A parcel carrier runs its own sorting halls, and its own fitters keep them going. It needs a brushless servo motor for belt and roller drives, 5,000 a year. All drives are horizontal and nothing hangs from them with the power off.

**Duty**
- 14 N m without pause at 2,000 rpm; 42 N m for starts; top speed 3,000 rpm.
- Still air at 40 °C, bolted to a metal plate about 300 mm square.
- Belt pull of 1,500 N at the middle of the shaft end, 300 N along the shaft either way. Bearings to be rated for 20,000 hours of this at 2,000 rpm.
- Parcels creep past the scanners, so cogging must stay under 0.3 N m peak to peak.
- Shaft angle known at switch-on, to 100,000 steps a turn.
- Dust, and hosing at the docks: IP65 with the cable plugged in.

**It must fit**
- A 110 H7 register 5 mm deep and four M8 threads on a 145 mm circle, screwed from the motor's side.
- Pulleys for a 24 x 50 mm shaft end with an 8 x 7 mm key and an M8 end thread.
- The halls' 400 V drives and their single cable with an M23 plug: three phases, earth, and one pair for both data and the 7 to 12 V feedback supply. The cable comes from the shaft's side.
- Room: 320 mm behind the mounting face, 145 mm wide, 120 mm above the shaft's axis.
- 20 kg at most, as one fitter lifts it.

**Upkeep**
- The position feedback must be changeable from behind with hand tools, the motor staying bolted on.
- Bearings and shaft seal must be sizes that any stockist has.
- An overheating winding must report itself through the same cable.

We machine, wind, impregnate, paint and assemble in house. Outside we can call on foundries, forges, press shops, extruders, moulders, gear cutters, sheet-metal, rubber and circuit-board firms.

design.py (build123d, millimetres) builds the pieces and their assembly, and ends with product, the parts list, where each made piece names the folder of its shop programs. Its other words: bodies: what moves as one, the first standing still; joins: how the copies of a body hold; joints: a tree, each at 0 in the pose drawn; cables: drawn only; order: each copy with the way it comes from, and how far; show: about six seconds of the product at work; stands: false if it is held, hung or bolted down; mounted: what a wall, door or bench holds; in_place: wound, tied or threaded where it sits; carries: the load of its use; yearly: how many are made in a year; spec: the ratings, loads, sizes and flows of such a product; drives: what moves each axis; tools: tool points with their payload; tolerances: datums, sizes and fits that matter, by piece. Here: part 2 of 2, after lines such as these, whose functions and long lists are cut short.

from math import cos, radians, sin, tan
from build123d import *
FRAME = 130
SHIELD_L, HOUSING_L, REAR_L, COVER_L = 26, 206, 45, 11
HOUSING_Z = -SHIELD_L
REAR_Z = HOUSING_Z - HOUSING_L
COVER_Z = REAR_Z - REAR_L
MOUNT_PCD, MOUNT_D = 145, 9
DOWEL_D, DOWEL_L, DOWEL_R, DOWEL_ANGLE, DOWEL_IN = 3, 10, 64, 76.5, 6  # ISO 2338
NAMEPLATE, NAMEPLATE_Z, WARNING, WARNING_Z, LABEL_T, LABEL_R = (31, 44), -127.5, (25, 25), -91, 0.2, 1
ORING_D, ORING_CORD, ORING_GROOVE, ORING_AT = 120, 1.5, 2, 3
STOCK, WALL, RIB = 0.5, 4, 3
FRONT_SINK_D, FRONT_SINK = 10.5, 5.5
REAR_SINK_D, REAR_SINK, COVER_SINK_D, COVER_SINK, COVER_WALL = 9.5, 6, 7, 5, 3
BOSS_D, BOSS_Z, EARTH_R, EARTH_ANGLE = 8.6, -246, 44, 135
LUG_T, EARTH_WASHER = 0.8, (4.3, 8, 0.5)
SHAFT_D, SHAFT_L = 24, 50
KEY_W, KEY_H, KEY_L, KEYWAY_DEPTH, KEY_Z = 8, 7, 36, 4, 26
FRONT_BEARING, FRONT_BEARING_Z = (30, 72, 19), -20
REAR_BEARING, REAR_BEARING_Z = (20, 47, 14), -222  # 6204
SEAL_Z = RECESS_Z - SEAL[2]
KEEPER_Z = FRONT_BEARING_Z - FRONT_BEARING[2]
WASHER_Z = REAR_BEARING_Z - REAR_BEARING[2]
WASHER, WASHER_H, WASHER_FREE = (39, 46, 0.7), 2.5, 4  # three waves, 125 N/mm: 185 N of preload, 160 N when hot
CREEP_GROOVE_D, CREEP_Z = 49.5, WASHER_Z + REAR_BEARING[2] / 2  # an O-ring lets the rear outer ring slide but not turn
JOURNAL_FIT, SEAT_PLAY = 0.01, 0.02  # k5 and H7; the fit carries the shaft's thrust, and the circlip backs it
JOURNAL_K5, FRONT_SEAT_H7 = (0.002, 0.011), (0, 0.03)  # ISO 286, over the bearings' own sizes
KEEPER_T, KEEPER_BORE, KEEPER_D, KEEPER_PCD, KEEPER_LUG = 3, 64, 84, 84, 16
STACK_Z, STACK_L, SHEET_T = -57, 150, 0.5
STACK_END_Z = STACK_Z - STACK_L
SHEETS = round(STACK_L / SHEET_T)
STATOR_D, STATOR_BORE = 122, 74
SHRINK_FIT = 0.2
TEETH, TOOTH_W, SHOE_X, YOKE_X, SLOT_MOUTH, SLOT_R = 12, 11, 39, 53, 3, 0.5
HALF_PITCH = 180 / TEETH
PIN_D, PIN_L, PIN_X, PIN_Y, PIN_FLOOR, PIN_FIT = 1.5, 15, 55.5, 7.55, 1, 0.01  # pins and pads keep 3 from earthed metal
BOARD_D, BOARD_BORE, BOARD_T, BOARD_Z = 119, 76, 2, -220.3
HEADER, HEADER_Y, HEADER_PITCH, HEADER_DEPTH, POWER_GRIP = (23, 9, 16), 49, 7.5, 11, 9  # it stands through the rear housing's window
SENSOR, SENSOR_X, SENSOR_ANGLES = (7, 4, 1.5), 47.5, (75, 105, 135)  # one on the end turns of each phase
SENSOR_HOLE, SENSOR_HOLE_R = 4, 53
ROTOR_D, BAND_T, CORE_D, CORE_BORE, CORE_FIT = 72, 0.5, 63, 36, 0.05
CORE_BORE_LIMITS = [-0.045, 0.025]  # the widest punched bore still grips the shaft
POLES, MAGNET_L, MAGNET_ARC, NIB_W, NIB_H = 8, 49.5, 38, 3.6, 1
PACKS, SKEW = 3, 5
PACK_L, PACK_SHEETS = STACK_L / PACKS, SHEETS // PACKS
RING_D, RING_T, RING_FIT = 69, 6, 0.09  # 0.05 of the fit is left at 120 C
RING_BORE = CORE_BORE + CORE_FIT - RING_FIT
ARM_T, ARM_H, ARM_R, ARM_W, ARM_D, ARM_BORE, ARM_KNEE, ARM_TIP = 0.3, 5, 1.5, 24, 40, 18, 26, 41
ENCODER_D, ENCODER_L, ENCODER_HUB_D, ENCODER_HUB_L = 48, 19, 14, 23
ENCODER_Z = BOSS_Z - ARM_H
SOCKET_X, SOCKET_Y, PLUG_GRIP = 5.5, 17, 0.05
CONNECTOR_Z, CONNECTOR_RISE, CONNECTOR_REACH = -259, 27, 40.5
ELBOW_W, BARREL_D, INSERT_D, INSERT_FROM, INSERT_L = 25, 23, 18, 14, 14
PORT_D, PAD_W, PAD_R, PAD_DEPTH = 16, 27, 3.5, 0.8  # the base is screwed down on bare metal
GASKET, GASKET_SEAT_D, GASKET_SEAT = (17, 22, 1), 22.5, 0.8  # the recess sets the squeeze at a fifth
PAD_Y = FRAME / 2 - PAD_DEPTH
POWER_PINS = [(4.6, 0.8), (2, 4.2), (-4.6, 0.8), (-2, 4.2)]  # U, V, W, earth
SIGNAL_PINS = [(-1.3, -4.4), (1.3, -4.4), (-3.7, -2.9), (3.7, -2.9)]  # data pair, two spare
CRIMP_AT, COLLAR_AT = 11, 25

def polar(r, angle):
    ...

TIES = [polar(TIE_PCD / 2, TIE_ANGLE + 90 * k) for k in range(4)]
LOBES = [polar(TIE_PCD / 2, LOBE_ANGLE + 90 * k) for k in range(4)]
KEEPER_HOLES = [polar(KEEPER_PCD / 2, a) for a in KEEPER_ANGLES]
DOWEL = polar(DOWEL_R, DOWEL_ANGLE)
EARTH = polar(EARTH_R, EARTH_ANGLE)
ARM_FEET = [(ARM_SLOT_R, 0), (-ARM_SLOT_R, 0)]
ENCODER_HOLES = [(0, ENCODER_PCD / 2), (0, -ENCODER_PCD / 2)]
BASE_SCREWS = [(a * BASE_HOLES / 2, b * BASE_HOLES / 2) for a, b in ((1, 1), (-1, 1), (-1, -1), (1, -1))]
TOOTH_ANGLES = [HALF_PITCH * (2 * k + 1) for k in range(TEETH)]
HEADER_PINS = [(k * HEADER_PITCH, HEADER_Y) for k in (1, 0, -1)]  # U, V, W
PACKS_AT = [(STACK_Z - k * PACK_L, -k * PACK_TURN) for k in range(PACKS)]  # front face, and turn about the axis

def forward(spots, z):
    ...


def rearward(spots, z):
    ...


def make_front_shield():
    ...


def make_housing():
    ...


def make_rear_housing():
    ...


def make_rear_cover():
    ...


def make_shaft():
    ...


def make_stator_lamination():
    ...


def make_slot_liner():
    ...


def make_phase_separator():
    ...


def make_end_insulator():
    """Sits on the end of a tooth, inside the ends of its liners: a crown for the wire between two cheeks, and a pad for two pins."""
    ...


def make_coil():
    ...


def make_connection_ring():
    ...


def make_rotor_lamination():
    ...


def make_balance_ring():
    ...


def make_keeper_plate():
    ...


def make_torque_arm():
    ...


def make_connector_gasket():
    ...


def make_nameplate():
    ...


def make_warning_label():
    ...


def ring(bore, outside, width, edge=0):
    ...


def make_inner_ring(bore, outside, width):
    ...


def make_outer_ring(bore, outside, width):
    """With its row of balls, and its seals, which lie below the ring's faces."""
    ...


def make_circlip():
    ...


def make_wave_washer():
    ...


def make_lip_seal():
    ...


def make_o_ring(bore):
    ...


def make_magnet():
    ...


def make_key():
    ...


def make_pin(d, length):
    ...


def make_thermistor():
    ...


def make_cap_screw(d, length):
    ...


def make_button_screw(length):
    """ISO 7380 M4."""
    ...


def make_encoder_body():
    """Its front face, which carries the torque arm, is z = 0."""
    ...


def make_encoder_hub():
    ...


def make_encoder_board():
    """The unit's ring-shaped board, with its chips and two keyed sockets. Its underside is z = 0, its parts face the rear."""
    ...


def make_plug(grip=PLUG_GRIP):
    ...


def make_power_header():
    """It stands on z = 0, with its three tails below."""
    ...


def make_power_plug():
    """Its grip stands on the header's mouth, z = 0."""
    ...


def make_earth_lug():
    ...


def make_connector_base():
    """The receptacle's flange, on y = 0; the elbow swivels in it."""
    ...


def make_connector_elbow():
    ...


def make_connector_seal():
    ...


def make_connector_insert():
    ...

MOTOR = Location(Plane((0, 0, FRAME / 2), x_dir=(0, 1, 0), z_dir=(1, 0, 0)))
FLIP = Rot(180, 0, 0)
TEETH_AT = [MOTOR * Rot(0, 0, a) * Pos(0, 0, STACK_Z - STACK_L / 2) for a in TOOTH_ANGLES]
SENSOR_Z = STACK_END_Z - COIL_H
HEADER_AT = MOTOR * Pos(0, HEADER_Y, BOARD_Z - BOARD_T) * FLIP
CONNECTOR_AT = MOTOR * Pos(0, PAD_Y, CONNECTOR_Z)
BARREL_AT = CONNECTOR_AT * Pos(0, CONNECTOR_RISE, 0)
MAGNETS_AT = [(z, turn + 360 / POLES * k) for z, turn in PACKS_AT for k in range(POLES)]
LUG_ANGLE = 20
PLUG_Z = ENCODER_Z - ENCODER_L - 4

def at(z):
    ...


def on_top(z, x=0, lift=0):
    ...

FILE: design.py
if __name__ == "__main__":
    stator_sheet, rotor_sheet, magnet = make_stator_lamination(), make_rotor_lamination(), make_magnet()
    liner, insulator, coil, pin = make_slot_liner(), make_end_insulator(), make_coil(), make_pin(PIN_D, PIN_L)
    balance_ring, o_ring, dowel, plug = make_balance_ring(), make_o_ring(ORING_D), make_pin(DOWEL_D, DOWEL_L), make_plug()
    separator, power_contact, signal_contact = make_phase_separator(), make_pin(2, 27), make_pin(1, 25)
    thermistor = make_thermistor()
    m5x30, m5x50, m4x10 = make_cap_screw(5, 30), make_cap_screw(5, 50), make_button_screw(10)
    m3x6, m3x8, m3x12 = make_cap_screw(3, 6), make_cap_screw(3, 8), make_cap_screw(3, 12)
    assembly = Compound(children=[
        at(HOUSING_Z) * make_housing(),  # Housing-1
        at(0) * make_front_shield(),  # Front shield-1
        at(REAR_Z) * make_rear_housing(),  # Rear housing-1
        at(COVER_Z) * make_rear_cover(),  # Rear cover-1
        *[at(z) * o_ring for z in (HOUSING_Z - ORING_AT, REAR_Z + ORING_AT, COVER_Z + ORING_AT)],  # O-ring
        *[MOTOR * Pos(*DOWEL, z) * dowel for z in (HOUSING_Z - DOWEL_IN, REAR_Z + DOWEL_IN - DOWEL_L)],  # Dowel
        *[MOTOR * place * m5x30 for place in forward(TIES, -FRONT_SINK)],  # Front screw
        *[MOTOR * place * m5x50 for place in rearward(TIES, COVER_Z + REAR_SINK)],  # Rear screw
        *[MOTOR * place * m3x12 for place in rearward(LOBES, COVER_Z - COVER_L + COVER_SINK)],  # Cover screw
        *[at(STACK_END_Z + k * SHEET_T) * Rot(0, 0, HALF_PITCH) * stator_sheet for k in range(SHEETS)],  # Stator lamination
        *[tooth * end * liner for tooth in TEETH_AT for end in (Location(), FLIP)],  # Slot liner
        *[tooth * end * Pos(0, 0, STACK_L / 2) * insulator for end in (FLIP, Location()) for tooth in TEETH_AT],  # End insulator
        *[tooth * coil for tooth in TEETH_AT],  # Coil
        *[tooth * Rot(0, 0, HALF_PITCH) * separator for tooth in TEETH_AT],  # Phase separator
        *[tooth * FLIP * Pos(PIN_X, y, STACK_L / 2 + PIN_FLOOR) * pin for tooth in TEETH_AT for y in (PIN_Y, -PIN_Y)],  # Terminal pin
        *[at(SENSOR_Z) * Rot(0, 0, a) * Pos(SENSOR_X, 0) * FLIP * thermistor for a in SENSOR_ANGLES],  # Thermistor
        at(BOARD_Z - BOARD_T) * make_connection_ring(),  # Connection ring-1
        HEADER_AT * make_power_header(),  # Power header-1
        HEADER_AT * Pos(0, 0, HEADER[2]) * make_power_plug(),  # Power plug-1
        at(0) * make_shaft(),  # Shaft-1
        at(KEY_Z) * Pos(0, SHAFT_D / 2 - KEYWAY_DEPTH) * make_key(),  # Key-1
        *[at(z - (k + 1) * SHEET_T) * Rot(0, 0, turn) * rotor_sheet for z, turn in PACKS_AT for k in range(PACK_SHEETS)],  # Rotor lamination
        *[at(z - (PACK_L + MAGNET_L) / 2) * Rot(0, 0, a) * magnet for z, a in MAGNETS_AT],  # Magnet
        at(STACK_END_Z) * ring(ROTOR_D - 2 * BAND_T + 0.04, ROTOR_D, STACK_L),  # Retaining band-1
        *[at(z) * balance_ring for z in (STACK_Z, STACK_END_Z - RING_T)],  # Balance ring
        at(KEEPER_Z) * make_inner_ring(*FRONT_BEARING),  # Front bearing inner-1
        at(KEEPER_Z) * make_outer_ring(*FRONT_BEARING),  # Front bearing outer-1
        at(FRONT_BEARING_Z) * make_circlip(),  # Circlip-1
        at(KEEPER_Z - KEEPER_T) * make_keeper_plate(),  # Keeper plate-1
        *[MOTOR * place * m4x10 for place in rearward(KEEPER_HOLES, KEEPER_Z - KEEPER_T)],  # Keeper screw
        at(SEAL_Z) * make_lip_seal(),  # Lip seal-1
        at(WASHER_Z) * make_inner_ring(*REAR_BEARING),  # Rear bearing inner-1
        at(WASHER_Z) * make_outer_ring(*REAR_BEARING),  # Rear bearing outer-1
        at(WASHER_Z - WASHER_H) * make_wave_washer(),  # Wave washer-1
        at(CREEP_Z) * make_o_ring(REAR_BEARING[1]),  # Creep ring-1
        at(ENCODER_Z) * make_encoder_body(),  # Encoder body-1
        at(ENCODER_Z) * make_encoder_hub(),  # Encoder hub-1
        at(ENCODER_Z - ENCODER_L) * make_encoder_board(),  # Encoder board-1
        at(ENCODER_Z - ENCODER_HUB_L) * FLIP * make_cap_screw(4, 25),  # Encoder screw-1
        *[MOTOR * Pos(x, SOCKET_Y, PLUG_Z) * plug for x in (-SOCKET_X, SOCKET_X)],  # Plug
        at(ENCODER_Z) * make_torque_arm(),  # Torque arm-1
        *[MOTOR * place * m3x6 for place in forward(ENCODER_HOLES, ENCODER_Z + ARM_T) + rearward(ARM_FEET, BOSS_Z - ARM_T)],  # Arm screw
        MOTOR * Pos(*EARTH, BOSS_Z) * Rot(0, 0, LUG_ANGLE) * FLIP * make_earth_lug(),  # Earth lug-1
        MOTOR * Pos(*EARTH, BOSS_Z - LUG_T) * FLIP * ring(*EARTH_WASHER),  # Earth washer-1
        MOTOR * Pos(*EARTH, BOSS_Z - LUG_T - EARTH_WASHER[2]) * FLIP * make_cap_screw(4, 8),  # Earth screw-1
        on_top(CONNECTOR_Z, lift=-PAD_DEPTH - GASKET_SEAT) * make_connector_gasket(),  # Connector gasket-1
        CONNECTOR_AT * make_connector_base(),  # Connector base-1
        *[on_top(CONNECTOR_Z + z, x, 2.5 - PAD_DEPTH) * m3x8 for x, z in BASE_SCREWS],  # Connector screw
        CONNECTOR_AT * make_connector_elbow(),  # Connector elbow-1
        BARREL_AT * Pos(0, 0, COLLAR_AT + 1) * make_connector_seal(),  # Connector seal-1
        BARREL_AT * Pos(0, 0, INSERT_FROM) * make_connector_insert(),  # Connector insert-1
        *[BARREL_AT * place * power_contact for place in forward(POWER_PINS, CRIMP_AT)],  # Power contact
        *[BARREL_AT * place * signal_contact for place in forward(SIGNAL_PINS, CRIMP_AT)],  # Signal contact
        on_top(NAMEPLATE_Z) * make_nameplate(),  # Nameplate-1
        on_top(WARNING_Z) * make_warning_label(),  # Warning label-1
    ])


def copies(name, count):
    return [f"{name}-{k + 1}" for k in range(count)]


def world(x, y, z):
    return [round(z, 2), round(x, 2), round(y + FRAME / 2, 2)]


def lead(d, colour, *points):
    return {"d": d, "finish": f"{colour} plastic", "through": [["frame", world(*p), [w[2], w[0], w[1]]] for p, w in points]}


def into_connector(pin):
    """Up through the port, and round the elbow into a contact's crimp barrel."""
    x, y, knee = pin[0], PAD_Y + CONNECTOR_RISE + pin[1], PAD_Y + CONNECTOR_RISE - CRIMP_AT
    z = CONNECTOR_Z - pin[1]
    return [((x, FRAME / 2 - 5, z), (0, 1, 0)), ((x, knee, z), (0, 1, 0)), ((x, y, CONNECTOR_Z + CRIMP_AT), (0, 0, 1))]


def phase_lead(colour, pole, pin):
    """From the power plug, by a hanging loop that is long enough to draw it."""
    (x, y), z, r = pole, BOARD_Z - BOARD_T - HEADER[2] - POWER_GRIP, 8
    return lead(2.4, colour, ((x, y, z), (0, 0, -1)), ((x, y - r, z - r), (0, -1, 0)), ((x, y - 2.4 * r, z - 2 * r), (0, 0, -1)),
                ((x, y - 1.4 * r, z - 3 * r), (0, 1, 0)), *into_connector(pin))


def on_sensor(angle, x, side):
    """Where a lead leaves the side of a thermistor, heading away from it."""
    return (*Vector(x, side * SENSOR[1] / 2, SENSOR_Z - SENSOR[2] / 2).rotate(Axis.Z, angle),), (*polar(side, angle + 90), 0)


def sensor_link(a, b):
    return lead(1, "red", on_sensor(a, SENSOR_X - 2.5, 1), (on_sensor(b, SENSOR_X - 2.5, -1)[0], (*polar(1, b + 90), 0)))


def sensor_lead(angle, side):
    """Through the ring's hole and the window to the encoder's first plug."""
    r, knee = SENSOR_HOLE_R - 0.5, SENSOR_ANGLES[1] - 4.4 * side
    x, y = polar(r, SENSOR_ANGLES[1] - 0.7 * side)
    return lead(1, "red", on_sensor(angle, SENSOR_X + 3, side), ((*polar(r, knee), SENSOR_Z - 1), (*polar(side, knee + 90), 0)),
                ((x, y, BOARD_Z - BOARD_T), (0, 0, -1)), ((x, y, REAR_Z - WALL), (0, 0, -1)),
                ((x, y - 4, PLUG_Z + 6), (0, -0.5, -1)), ((side - SOCKET_X, SOCKET_Y + 5, PLUG_Z), (0, -1, 0)))


def put(names, way, travel):
    return {"put": [names] if isinstance(names, str) else names, "from": way, "travel": travel}


def made(folder, material, finish, **more):
    return {"folder": folder, "material": material, "finish": finish, **more}


def bought(name, material, finish, grams, **more):
    return {"bought": name, "material": material, "finish": finish, "grams": grams, **more}


def diameter(d, z, size):
    return {"at": [round(d / 2, 3), 0, z], "size": size}


def bearing_seat(d, over, z, limits):
    """A seat that is drawn so much over the bearing's size d; the limits count from d."""
    return diameter(d + over, z, [round(limit - over, 3) for limit in limits])


FRONT, REAR, ABOVE = [1, 0, 0], [-1, 0, 0], [0, 0, 1]
STATOR_SHEETS, ROTOR_SHEETS = copies("Stator lamination", SHEETS), copies("Rotor lamination", SHEETS)
LINERS, INSULATORS, PINS = (copies(name, 2 * TEETH) for name in ("Slot liner", "End insulator", "Terminal pin"))
COILS, SEPARATORS, MAGNETS = copies("Coil", TEETH), copies("Phase separator", TEETH), copies("Magnet", POLES * PACKS)
PACK_COPIES = [ROTOR_SHEETS[k * PACK_SHEETS:(k + 1) * PACK_SHEETS] for k in range(PACKS)]
THERMISTORS = copies("Thermistor", len(SENSOR_ANGLES))
CONTACTS = copies("Power contact", 4) + copies("Signal contact", 4)
ENCODER = "optical absolute encoder 17 bit, 48 mm, taper hub 9.25 1:10, two-wire link 7-12 V 0.15 A, thermistor input"
RECEPTACLE = "M23 swivelling angled receptacle housing, IP67"

product = {
    "name": "Brushless servo motor, 130 mm flange",
    "yearly": 5000,
    "pieces": {
        "Housing": made("housing", "aluminium 6063-T6", "black paint"),
        # The shield is painted black but for its masked face, pilot and seats
        "Front shield": made("front_shield", "aluminium A380", "aluminium", inside="black paint"),
        "Rear housing": made("rear_housing", "aluminium A380", "black paint"),
        "Rear cover": made("rear_cover", "aluminium A380", "#bfc1b0 paint"),
        "Shaft": made("shaft", "steel C45", "steel"),
        "Stator lamination": made("stator_lamination", "electrical steel M400-50A", "steel"),
        "Rotor lamination": made("rotor_lamination", "electrical steel M400-50A", "steel"),
        "Slot liner": made("slot_liner", "aramid paper", "#e9e2c8 plastic"),
        "Phase separator": made("phase_separator", "PBT-GF30 V0", "#e9e2c8 plastic"),
        "End insulator": made("end_insulator", "PBT-GF30 V0", "#d9cf9a plastic"),
        "Coil": made("coil", "copper", "copper", flexible=True),
        "Connection ring": made("connection_ring", "FR4", "green plastic"),
        "Balance ring": made("balance_ring", "aluminium 6061-T6", "aluminium"),
        "Keeper plate": made("keeper_plate", "steel DC01", "zinc steel"),
        "Torque arm": made("torque_arm", "stainless spring steel 301", "stainless steel"),
        "Connector gasket": made("connector_gasket", "rubber NBR", "black rubber"),
        "Nameplate": made("nameplate", "PET", "#dcdce0 plastic"),
        "Warning label": made("warning_label", "PET", "#dcdce0 plastic"),
        "Magnet": bought("NdFeB N45SH arc magnet R35.5 x 4 x 49.5, 38 degrees, nickel plated", "NdFeB", "nickel", 33),
        "Retaining band": bought("resin-impregnated glass-fibre banding tape, class H, wound 0.5 thick", "glass fibre", "#c9d2b8 plastic", 30),
        "Front bearing inner": bought("BEARING 6306 2RS, 30 x 72 x 19", "bearing steel 100Cr6", "steel", 100),
        "Front bearing outer": bought("BEARING 6306 2RS, 30 x 72 x 19", "bearing steel 100Cr6", "steel", 250),
        "Rear bearing inner": bought("BEARING 6204 2RS, 20 x 47 x 14", "bearing steel 100Cr6", "steel", 31),
        "Rear bearing outer": bought("BEARING 6204 2RS, 20 x 47 x 14", "bearing steel 100Cr6", "steel", 75),
        "Circlip": bought("circlip DIN 471 30 x 1.5", "spring steel", "blackened steel", 3.3, flexible=True),
        "Wave washer": bought(f"wave spring washer {' x '.join(map(str, WASHER))} for a 47 bore, free height {WASHER_FREE}", "spring steel", "blackened steel", 2.6,
                              flexible=True),
        "Creep ring": {"bought": "ORING 47x1.5", "material": "rubber FKM", "finish": "black rubber"},
        "Lip seal": bought("radial shaft seal DIN 3760 A 28 x 38 x 7 FKM", "rubber FKM", "black rubber", 6),
        "O-ring": {"bought": "ORING 120x1.5", "material": "rubber NBR", "finish": "black rubber"},
        "Key": bought("parallel key DIN 6885 A 8 x 7 x 36", "steel C45", "steel", 15),
        "Dowel": {"bought": "ISO2338 3x10"},
        # All screws but the earth screw carry DIN 267-27 locking adhesive, which also seals the connector's four holes
        "Front screw": {"bought": "ISO4762 M5x30", "finish": "blackened steel"},
        "Rear screw": {"bought": "ISO4762 M5x50", "finish": "blackened steel"},
        "Cover screw": {"bought": "ISO4762 M3x12"},
        "Keeper screw": {"bought": "ISO7380 M4x10"},
        "Encoder screw": {"bought": "ISO4762 M4x25"},
        "Arm screw": {"bought": "ISO4762 M3x6"},
        "Earth screw": {"bought": "ISO4762 M4x8"},
        "Connector screw": {"bought": "ISO4762 M3x8"},
        "Terminal pin": bought("solder terminal pin 1.5 x 15, tinned, with a knurled foot", "brass C260", "tin", 0.25),
        "Thermistor": bought("winding thermistor PTC 145 C, DIN 44082, one of a triplet, sleeved, with two leads", "PET", "white plastic", 0.3),
        "Power header": bought("keyed latching board header, 3 poles, pitch 7.5, 630 V 30 A", "PA6-GF30 V0", "black plastic", 4),
        "Power plug": bought("keyed latching crimp plug, 3 poles, pitch 7.5, 630 V 30 A", "PA6-GF30 V0", "black plastic", 5),
        "Earth lug": bought("ring terminal DIN 46234 M4, 1.5 mm2", "copper", "tin", 0.7),
        "Earth washer": bought("serrated lock washer DIN 6798 A 4.3", "spring steel", "zinc steel", 0.1),
        "Encoder body": bought(ENCODER, "aluminium 6061-T6", "aluminium", 70, threads=[
            {"male": False, "d": 3, "pitch": 0.5, "from": [x, y, 0], "to": [x, y, -7]} for x, y in ENCODER_HOLES]),
        "Encoder hub": bought(ENCODER, "stainless steel 303", "stainless steel", 24),
        "Encoder board": bought(ENCODER, "FR4", "green plastic", 8),
        "Plug": bought("keyed crimp plug, 2 poles, pitch 2, 2 A", "PA6", "white plastic", 0.2),
        "Connector base": bought(RECEPTACLE, "zinc", "nickel", 11),
        "Connector elbow": bought(RECEPTACLE, "zinc", "nickel", 95),
        "Connector seal": {"bought": "ORING 21x1.6", "material": "rubber FKM", "finish": "black rubber"},
        "Connector insert": bought("M23 keyed contact insert, 3 + PE + 4 poles, 630 V", "PBT-GF30 V0", "#b9772e plastic", 5),
        "Power contact": bought("crimp pin contact 2 mm, 30 A, gold plated", "brass C360", "gold", 0.7),
        "Signal contact": bought("crimp pin contact 1 mm, 7 A, gold plated", "brass C360", "gold", 0.2),
    },
    "bodies": {
        "frame": ["Housing-1"],
        "rotor": ["Shaft-1", "Key-1", *ROTOR_SHEETS, *MAGNETS, "Retaining band-1", *copies("Balance ring", 2), "Front bearing inner-1",
                  "Circlip-1", "Rear bearing inner-1", "Encoder hub-1", "Encoder screw-1"],
    },
    "joins": [
        # The insulated sheets are stacked to height on a keyed mandrel with class H adhesive, and cured under pressure into blocks
        *[[a, b, "glue"] for pack in (STATOR_SHEETS, *PACK_COPIES) for a, b in zip(pack, pack[1:])],
        *[[sheet, "Housing-1", "press"] for sheet in STATOR_SHEETS],
        *[[sheet, "Shaft-1", "press"] for sheet in ROTOR_SHEETS],
        # The dipping varnish bonds liners, separators, insulators, thermistors and coils
        *[[liner, COILS[k // 2], "glue"] for k, liner in enumerate(LINERS)],
        *[[separator, liner, "glue"] for separator, liner in zip(SEPARATORS, LINERS[::2])],
        *[[insulator, STATOR_SHEETS[0 if k < TEETH else -1], "glue"] for k, insulator in enumerate(INSULATORS)],
        *[[pin, INSULATORS[k // 2], "press"] for k, pin in enumerate(PINS)],
        *[[pin, COILS[k // 2], "solder"] for k, pin in enumerate(PINS)],  # each end is stripped and hooked round its pin
        *[[pin, "Connection ring-1", "solder"] for pin in (*PINS, "Power header-1")],
        *[[thermistor, COILS[TOOTH_ANGLES.index(a)], "glue"] for thermistor, a in zip(THERMISTORS, SENSOR_ANGLES)],
        *[[magnet, "Retaining band-1", "glue"] for magnet in MAGNETS],
        # Each magnet is bonded to all the sheets under it
        *[[magnet, PACK_COPIES[k // POLES][PACK_SHEETS // 2], "glue"] for k, magnet in enumerate(MAGNETS)],
        *[[name, "Shaft-1", "press"] for name in ("Balance ring-1", "Balance ring-2", "Front bearing inner-1", "Rear bearing inner-1", "Key-1")],
        *[[dowel, "Housing-1", "press"] for dowel in copies("Dowel", 2)],
        ["Lip seal-1", "Front shield-1", "press"],
        # Insert, contacts and plugs latch by barbs of their own
        ["Connector insert-1", "Connector elbow-1", "press"],
        *[[contact, "Connector insert-1", "press"] for contact in CONTACTS],
        *[[plug, "Encoder board-1", "press"] for plug in copies("Plug", 2)],
        ["Power plug-1", "Power header-1", "press"],
        ["Nameplate-1", "Housing-1", "glue"],
        ["Warning label-1", "Housing-1", "glue"],
    ],
    "joints": [{"name": "shaft", "type": "hinge", "on": "frame", "moves": "rotor", "at": world(0, 0, 0), "axis": FRONT}],
    "drives": [{"joint": "shaft", "by": ["Coil-1", "Magnet-1"], "rated": 14, "peak": 42, "speed": 18000, "brake": False}],
    "tools": [{"on": "Shaft-1", "at": world(0, 0, SHAFT_L / 2), "payload_kg": 153}],
    # Power: 3 x 400 V from the external drive, 9.6 A rated and 29 A peak, by three 30 A contacts, 1.5 mm2 leads and the 30 A plug to
    #   the connection ring, which joins each phase's four coils in two parallel pairs and closes the star. Each coil, 0.5 ohm when
    #   hot, bridges the two nets at its pins. The drive has the fuses and the current limit, and its safe torque off is the stop circuit.
    # Earth: the fourth 30 A contact, by a 1.5 mm2 lead to the lug on the rear housing; bare joint faces bond the rest.
    # Encoder: 7 to 12 V, 0.15 A and data from the drive on one pair, by two signal contacts to Plug-2.
    # Thermistors: three in series, 1 mA from the encoder's temperature input, by Plug-1 and two leads. There is no brake and no fan.
    "cables": [
        *[phase_lead(*phase) for phase in zip(("brown", "black", "grey"), HEADER_PINS, POWER_PINS)],
        lead(2.4, "#8fbf2a", ((*Vector(EARTH) + Vector(*polar(12, LUG_ANGLE), BOSS_Z - 2.1),), (*polar(1, LUG_ANGLE), 0)), *into_connector(POWER_PINS[3])),
        *[lead(1.2, colour, ((SOCKET_X + side, SOCKET_Y + 5, PLUG_Z), (0, 1, 0)), ((13 + 1.3 * side, 40, PLUG_Z + 6), (0, 1, 1)), *into_connector(pin))
          for colour, side, pin in zip(("blue", "white"), (-1, 1), SIGNAL_PINS)],
        sensor_lead(SENSOR_ANGLES[0], 1), *[sensor_link(a, b) for a, b in zip(SENSOR_ANGLES, SENSOR_ANGLES[1:])], sensor_lead(SENSOR_ANGLES[-1], -1),
    ],
    "order": [
        put("Housing-1", ABOVE, 10),
        {"group": "stator", "steps": [
            *[put(sheet, FRONT, 5) for sheet in STATOR_SHEETS],
            put(LINERS[::2], FRONT, 165), put(LINERS[1::2], FRONT, 165),
            put(INSULATORS[:TEETH], REAR, 20), put(INSULATORS[TEETH:], FRONT, 20), put(PINS, REAR, 20),
            {"put": COILS, "in_place": "wound"},
            put(SEPARATORS, FRONT, 190), put(THERMISTORS, REAR, 20),
            {"group": "ring", "steps": [put("Connection ring-1", REAR, 10), put("Power header-1", REAR, 10)]}, put("@ring", REAR, 20)]},
        put("@stator", REAR, 200), put("Dowel-1", FRONT, 15), put("Dowel-2", REAR, 15),
        {"group": "rotor", "steps": [
            put("Shaft-1", ABOVE, 10), put("Balance ring-1", REAR, 215),
            *[step for k, pack in enumerate(PACK_COPIES, 1) for step in (
                {"group": f"pack {k}", "steps": [put(sheet, REAR, 5) for sheet in pack]}, put(f"@pack {k}", REAR, 210))],
            *[put(magnet, [0, *polar(1, a)], 15) for magnet, (_, a) in zip(MAGNETS, MAGNETS_AT)],
            put("Balance ring-2", REAR, 60),
            {"put": ["Retaining band-1"], "in_place": "wound"},
            put("Keeper plate-1", FRONT, 100),
            put(["Front bearing inner-1", "Front bearing outer-1"], FRONT, 100), put("Circlip-1", FRONT, 80),
            put(["Rear bearing inner-1", "Rear bearing outer-1"], REAR, 45),
            put("Front shield-1", FRONT, 100), put(copies("Keeper screw", 3), REAR, 20), put("O-ring-1", REAR, 240)]},
        put("@rotor", FRONT, 240), put(copies("Front screw", 4), FRONT, 40),
        {"group": "rear end", "steps": [
            put("Rear housing-1", ABOVE, 10), put("Connector gasket-1", ABOVE, 10),
            # Base and elbow come joined, and the elbow's flute is swivelled over each screw in turn
            put("Connector base-1", ABOVE, 15), put(copies("Connector screw", 4), ABOVE, 15), put("Connector elbow-1", ABOVE, 15),
            # The leads go in with the insert; behind the port their other ends latch into the plugs' shells
            {"group": "insert", "steps": [put("Connector insert-1", FRONT, 10), put(CONTACTS, REAR, 30)]},
            put("@insert", FRONT, 35), put("Connector seal-1", FRONT, 20),
            put("Earth lug-1", REAR, 40), put("Earth washer-1", REAR, 40), put("Earth screw-1", REAR, 45),
            put("O-ring-2", FRONT, 20), put("Wave washer-1", FRONT, 25), put("Creep ring-1", FRONT, 15)]},
        put("@rear end", REAR, 50), put(copies("Rear screw", 4), REAR, 60), put("Power plug-1", REAR, 50),
        {"group": "encoder", "steps": [
            put(["Encoder body-1", "Encoder hub-1", "Encoder board-1"], REAR, 10), put("Torque arm-1", FRONT, 15),
            put(["Arm screw-1", "Arm screw-2"], FRONT, 15)]},
        put("@encoder", REAR, 40), put("Encoder screw-1", REAR, 35), put(["Arm screw-3", "Arm screw-4"], REAR, 40),
        put(copies("Plug", 2), ABOVE, 10),
        {"group": "cover", "steps": [put("Rear cover-1", REAR, 10), put("O-ring-3", FRONT, 15)]},
        put("@cover", REAR, 20), put(copies("Cover screw", 4), REAR, 20),
        put("Lip seal-1", FRONT, 75), put("Key-1", ABOVE, 15), put(["Nameplate-1", "Warning label-1"], ABOVE, 10),
    ],
    "show": [{"move": {"shaft": 90}, "seconds": 0.7}, {"move": {"shaft": 180}, "seconds": 0.7}, {"move": {"shaft": 360}, "seconds": 0.8},
             {"move": {"shaft": 1080}, "seconds": 2, "steady": True}, {"move": {"shaft": 0}, "seconds": 2.3}],
    "carries": [{"on": ["Shaft-1"], "newtons": 1500}],
    "tolerances": {
        "Stator lamination": {"features": [diameter(STATOR_D + SHRINK_FIT, SHEET_T / 2, "js6")]},
        "Housing": {"features": [diameter(STATOR_D, -HOUSING_L / 2, "H7")]},
        "Rotor lamination": {"features": [diameter(CORE_BORE, SHEET_T / 2, CORE_BORE_LIMITS)]},
        "Balance ring": {"features": [diameter(RING_BORE, RING_T / 2, "H7")]},
        "Shaft": {"features": [bearing_seat(FRONT_BEARING[0], JOURNAL_FIT, KEEPER_Z + FRONT_BEARING[2] / 2, JOURNAL_K5),
                               bearing_seat(REAR_BEARING[0], JOURNAL_FIT, CREEP_Z, JOURNAL_K5)]},
        "Front shield": {"features": [bearing_seat(FRONT_BEARING[1], SEAT_PLAY, KEEPER_Z + FRONT_BEARING[2] / 2, FRONT_SEAT_H7)]},
    },
    "stands": False,
    "mounted": ["Front shield-1"],
    "spec": {
        "size": [SHAFT_L - COVER_Z + COVER_L, FRAME, FRAME + 40],
        "grams": 17000,
        "mates": [["Front shield-1", f"PCD {MOUNT_PCD}"], ["Shaft-1", "M8"]],
        "loads": [{"on": "Shaft-1", "newtons": 1500, "way": [0, 0, -1], "at": world(0, 0, SHAFT_L / 2)},
                  {"on": "Shaft-1", "newtons": 300, "way": REAR, "at": world(0, 0, SHAFT_L)}, {"joint": "shaft", "newton_metres": 42}],
        "volts": 400, "watts": 2900, "ip": 65,
    },
}
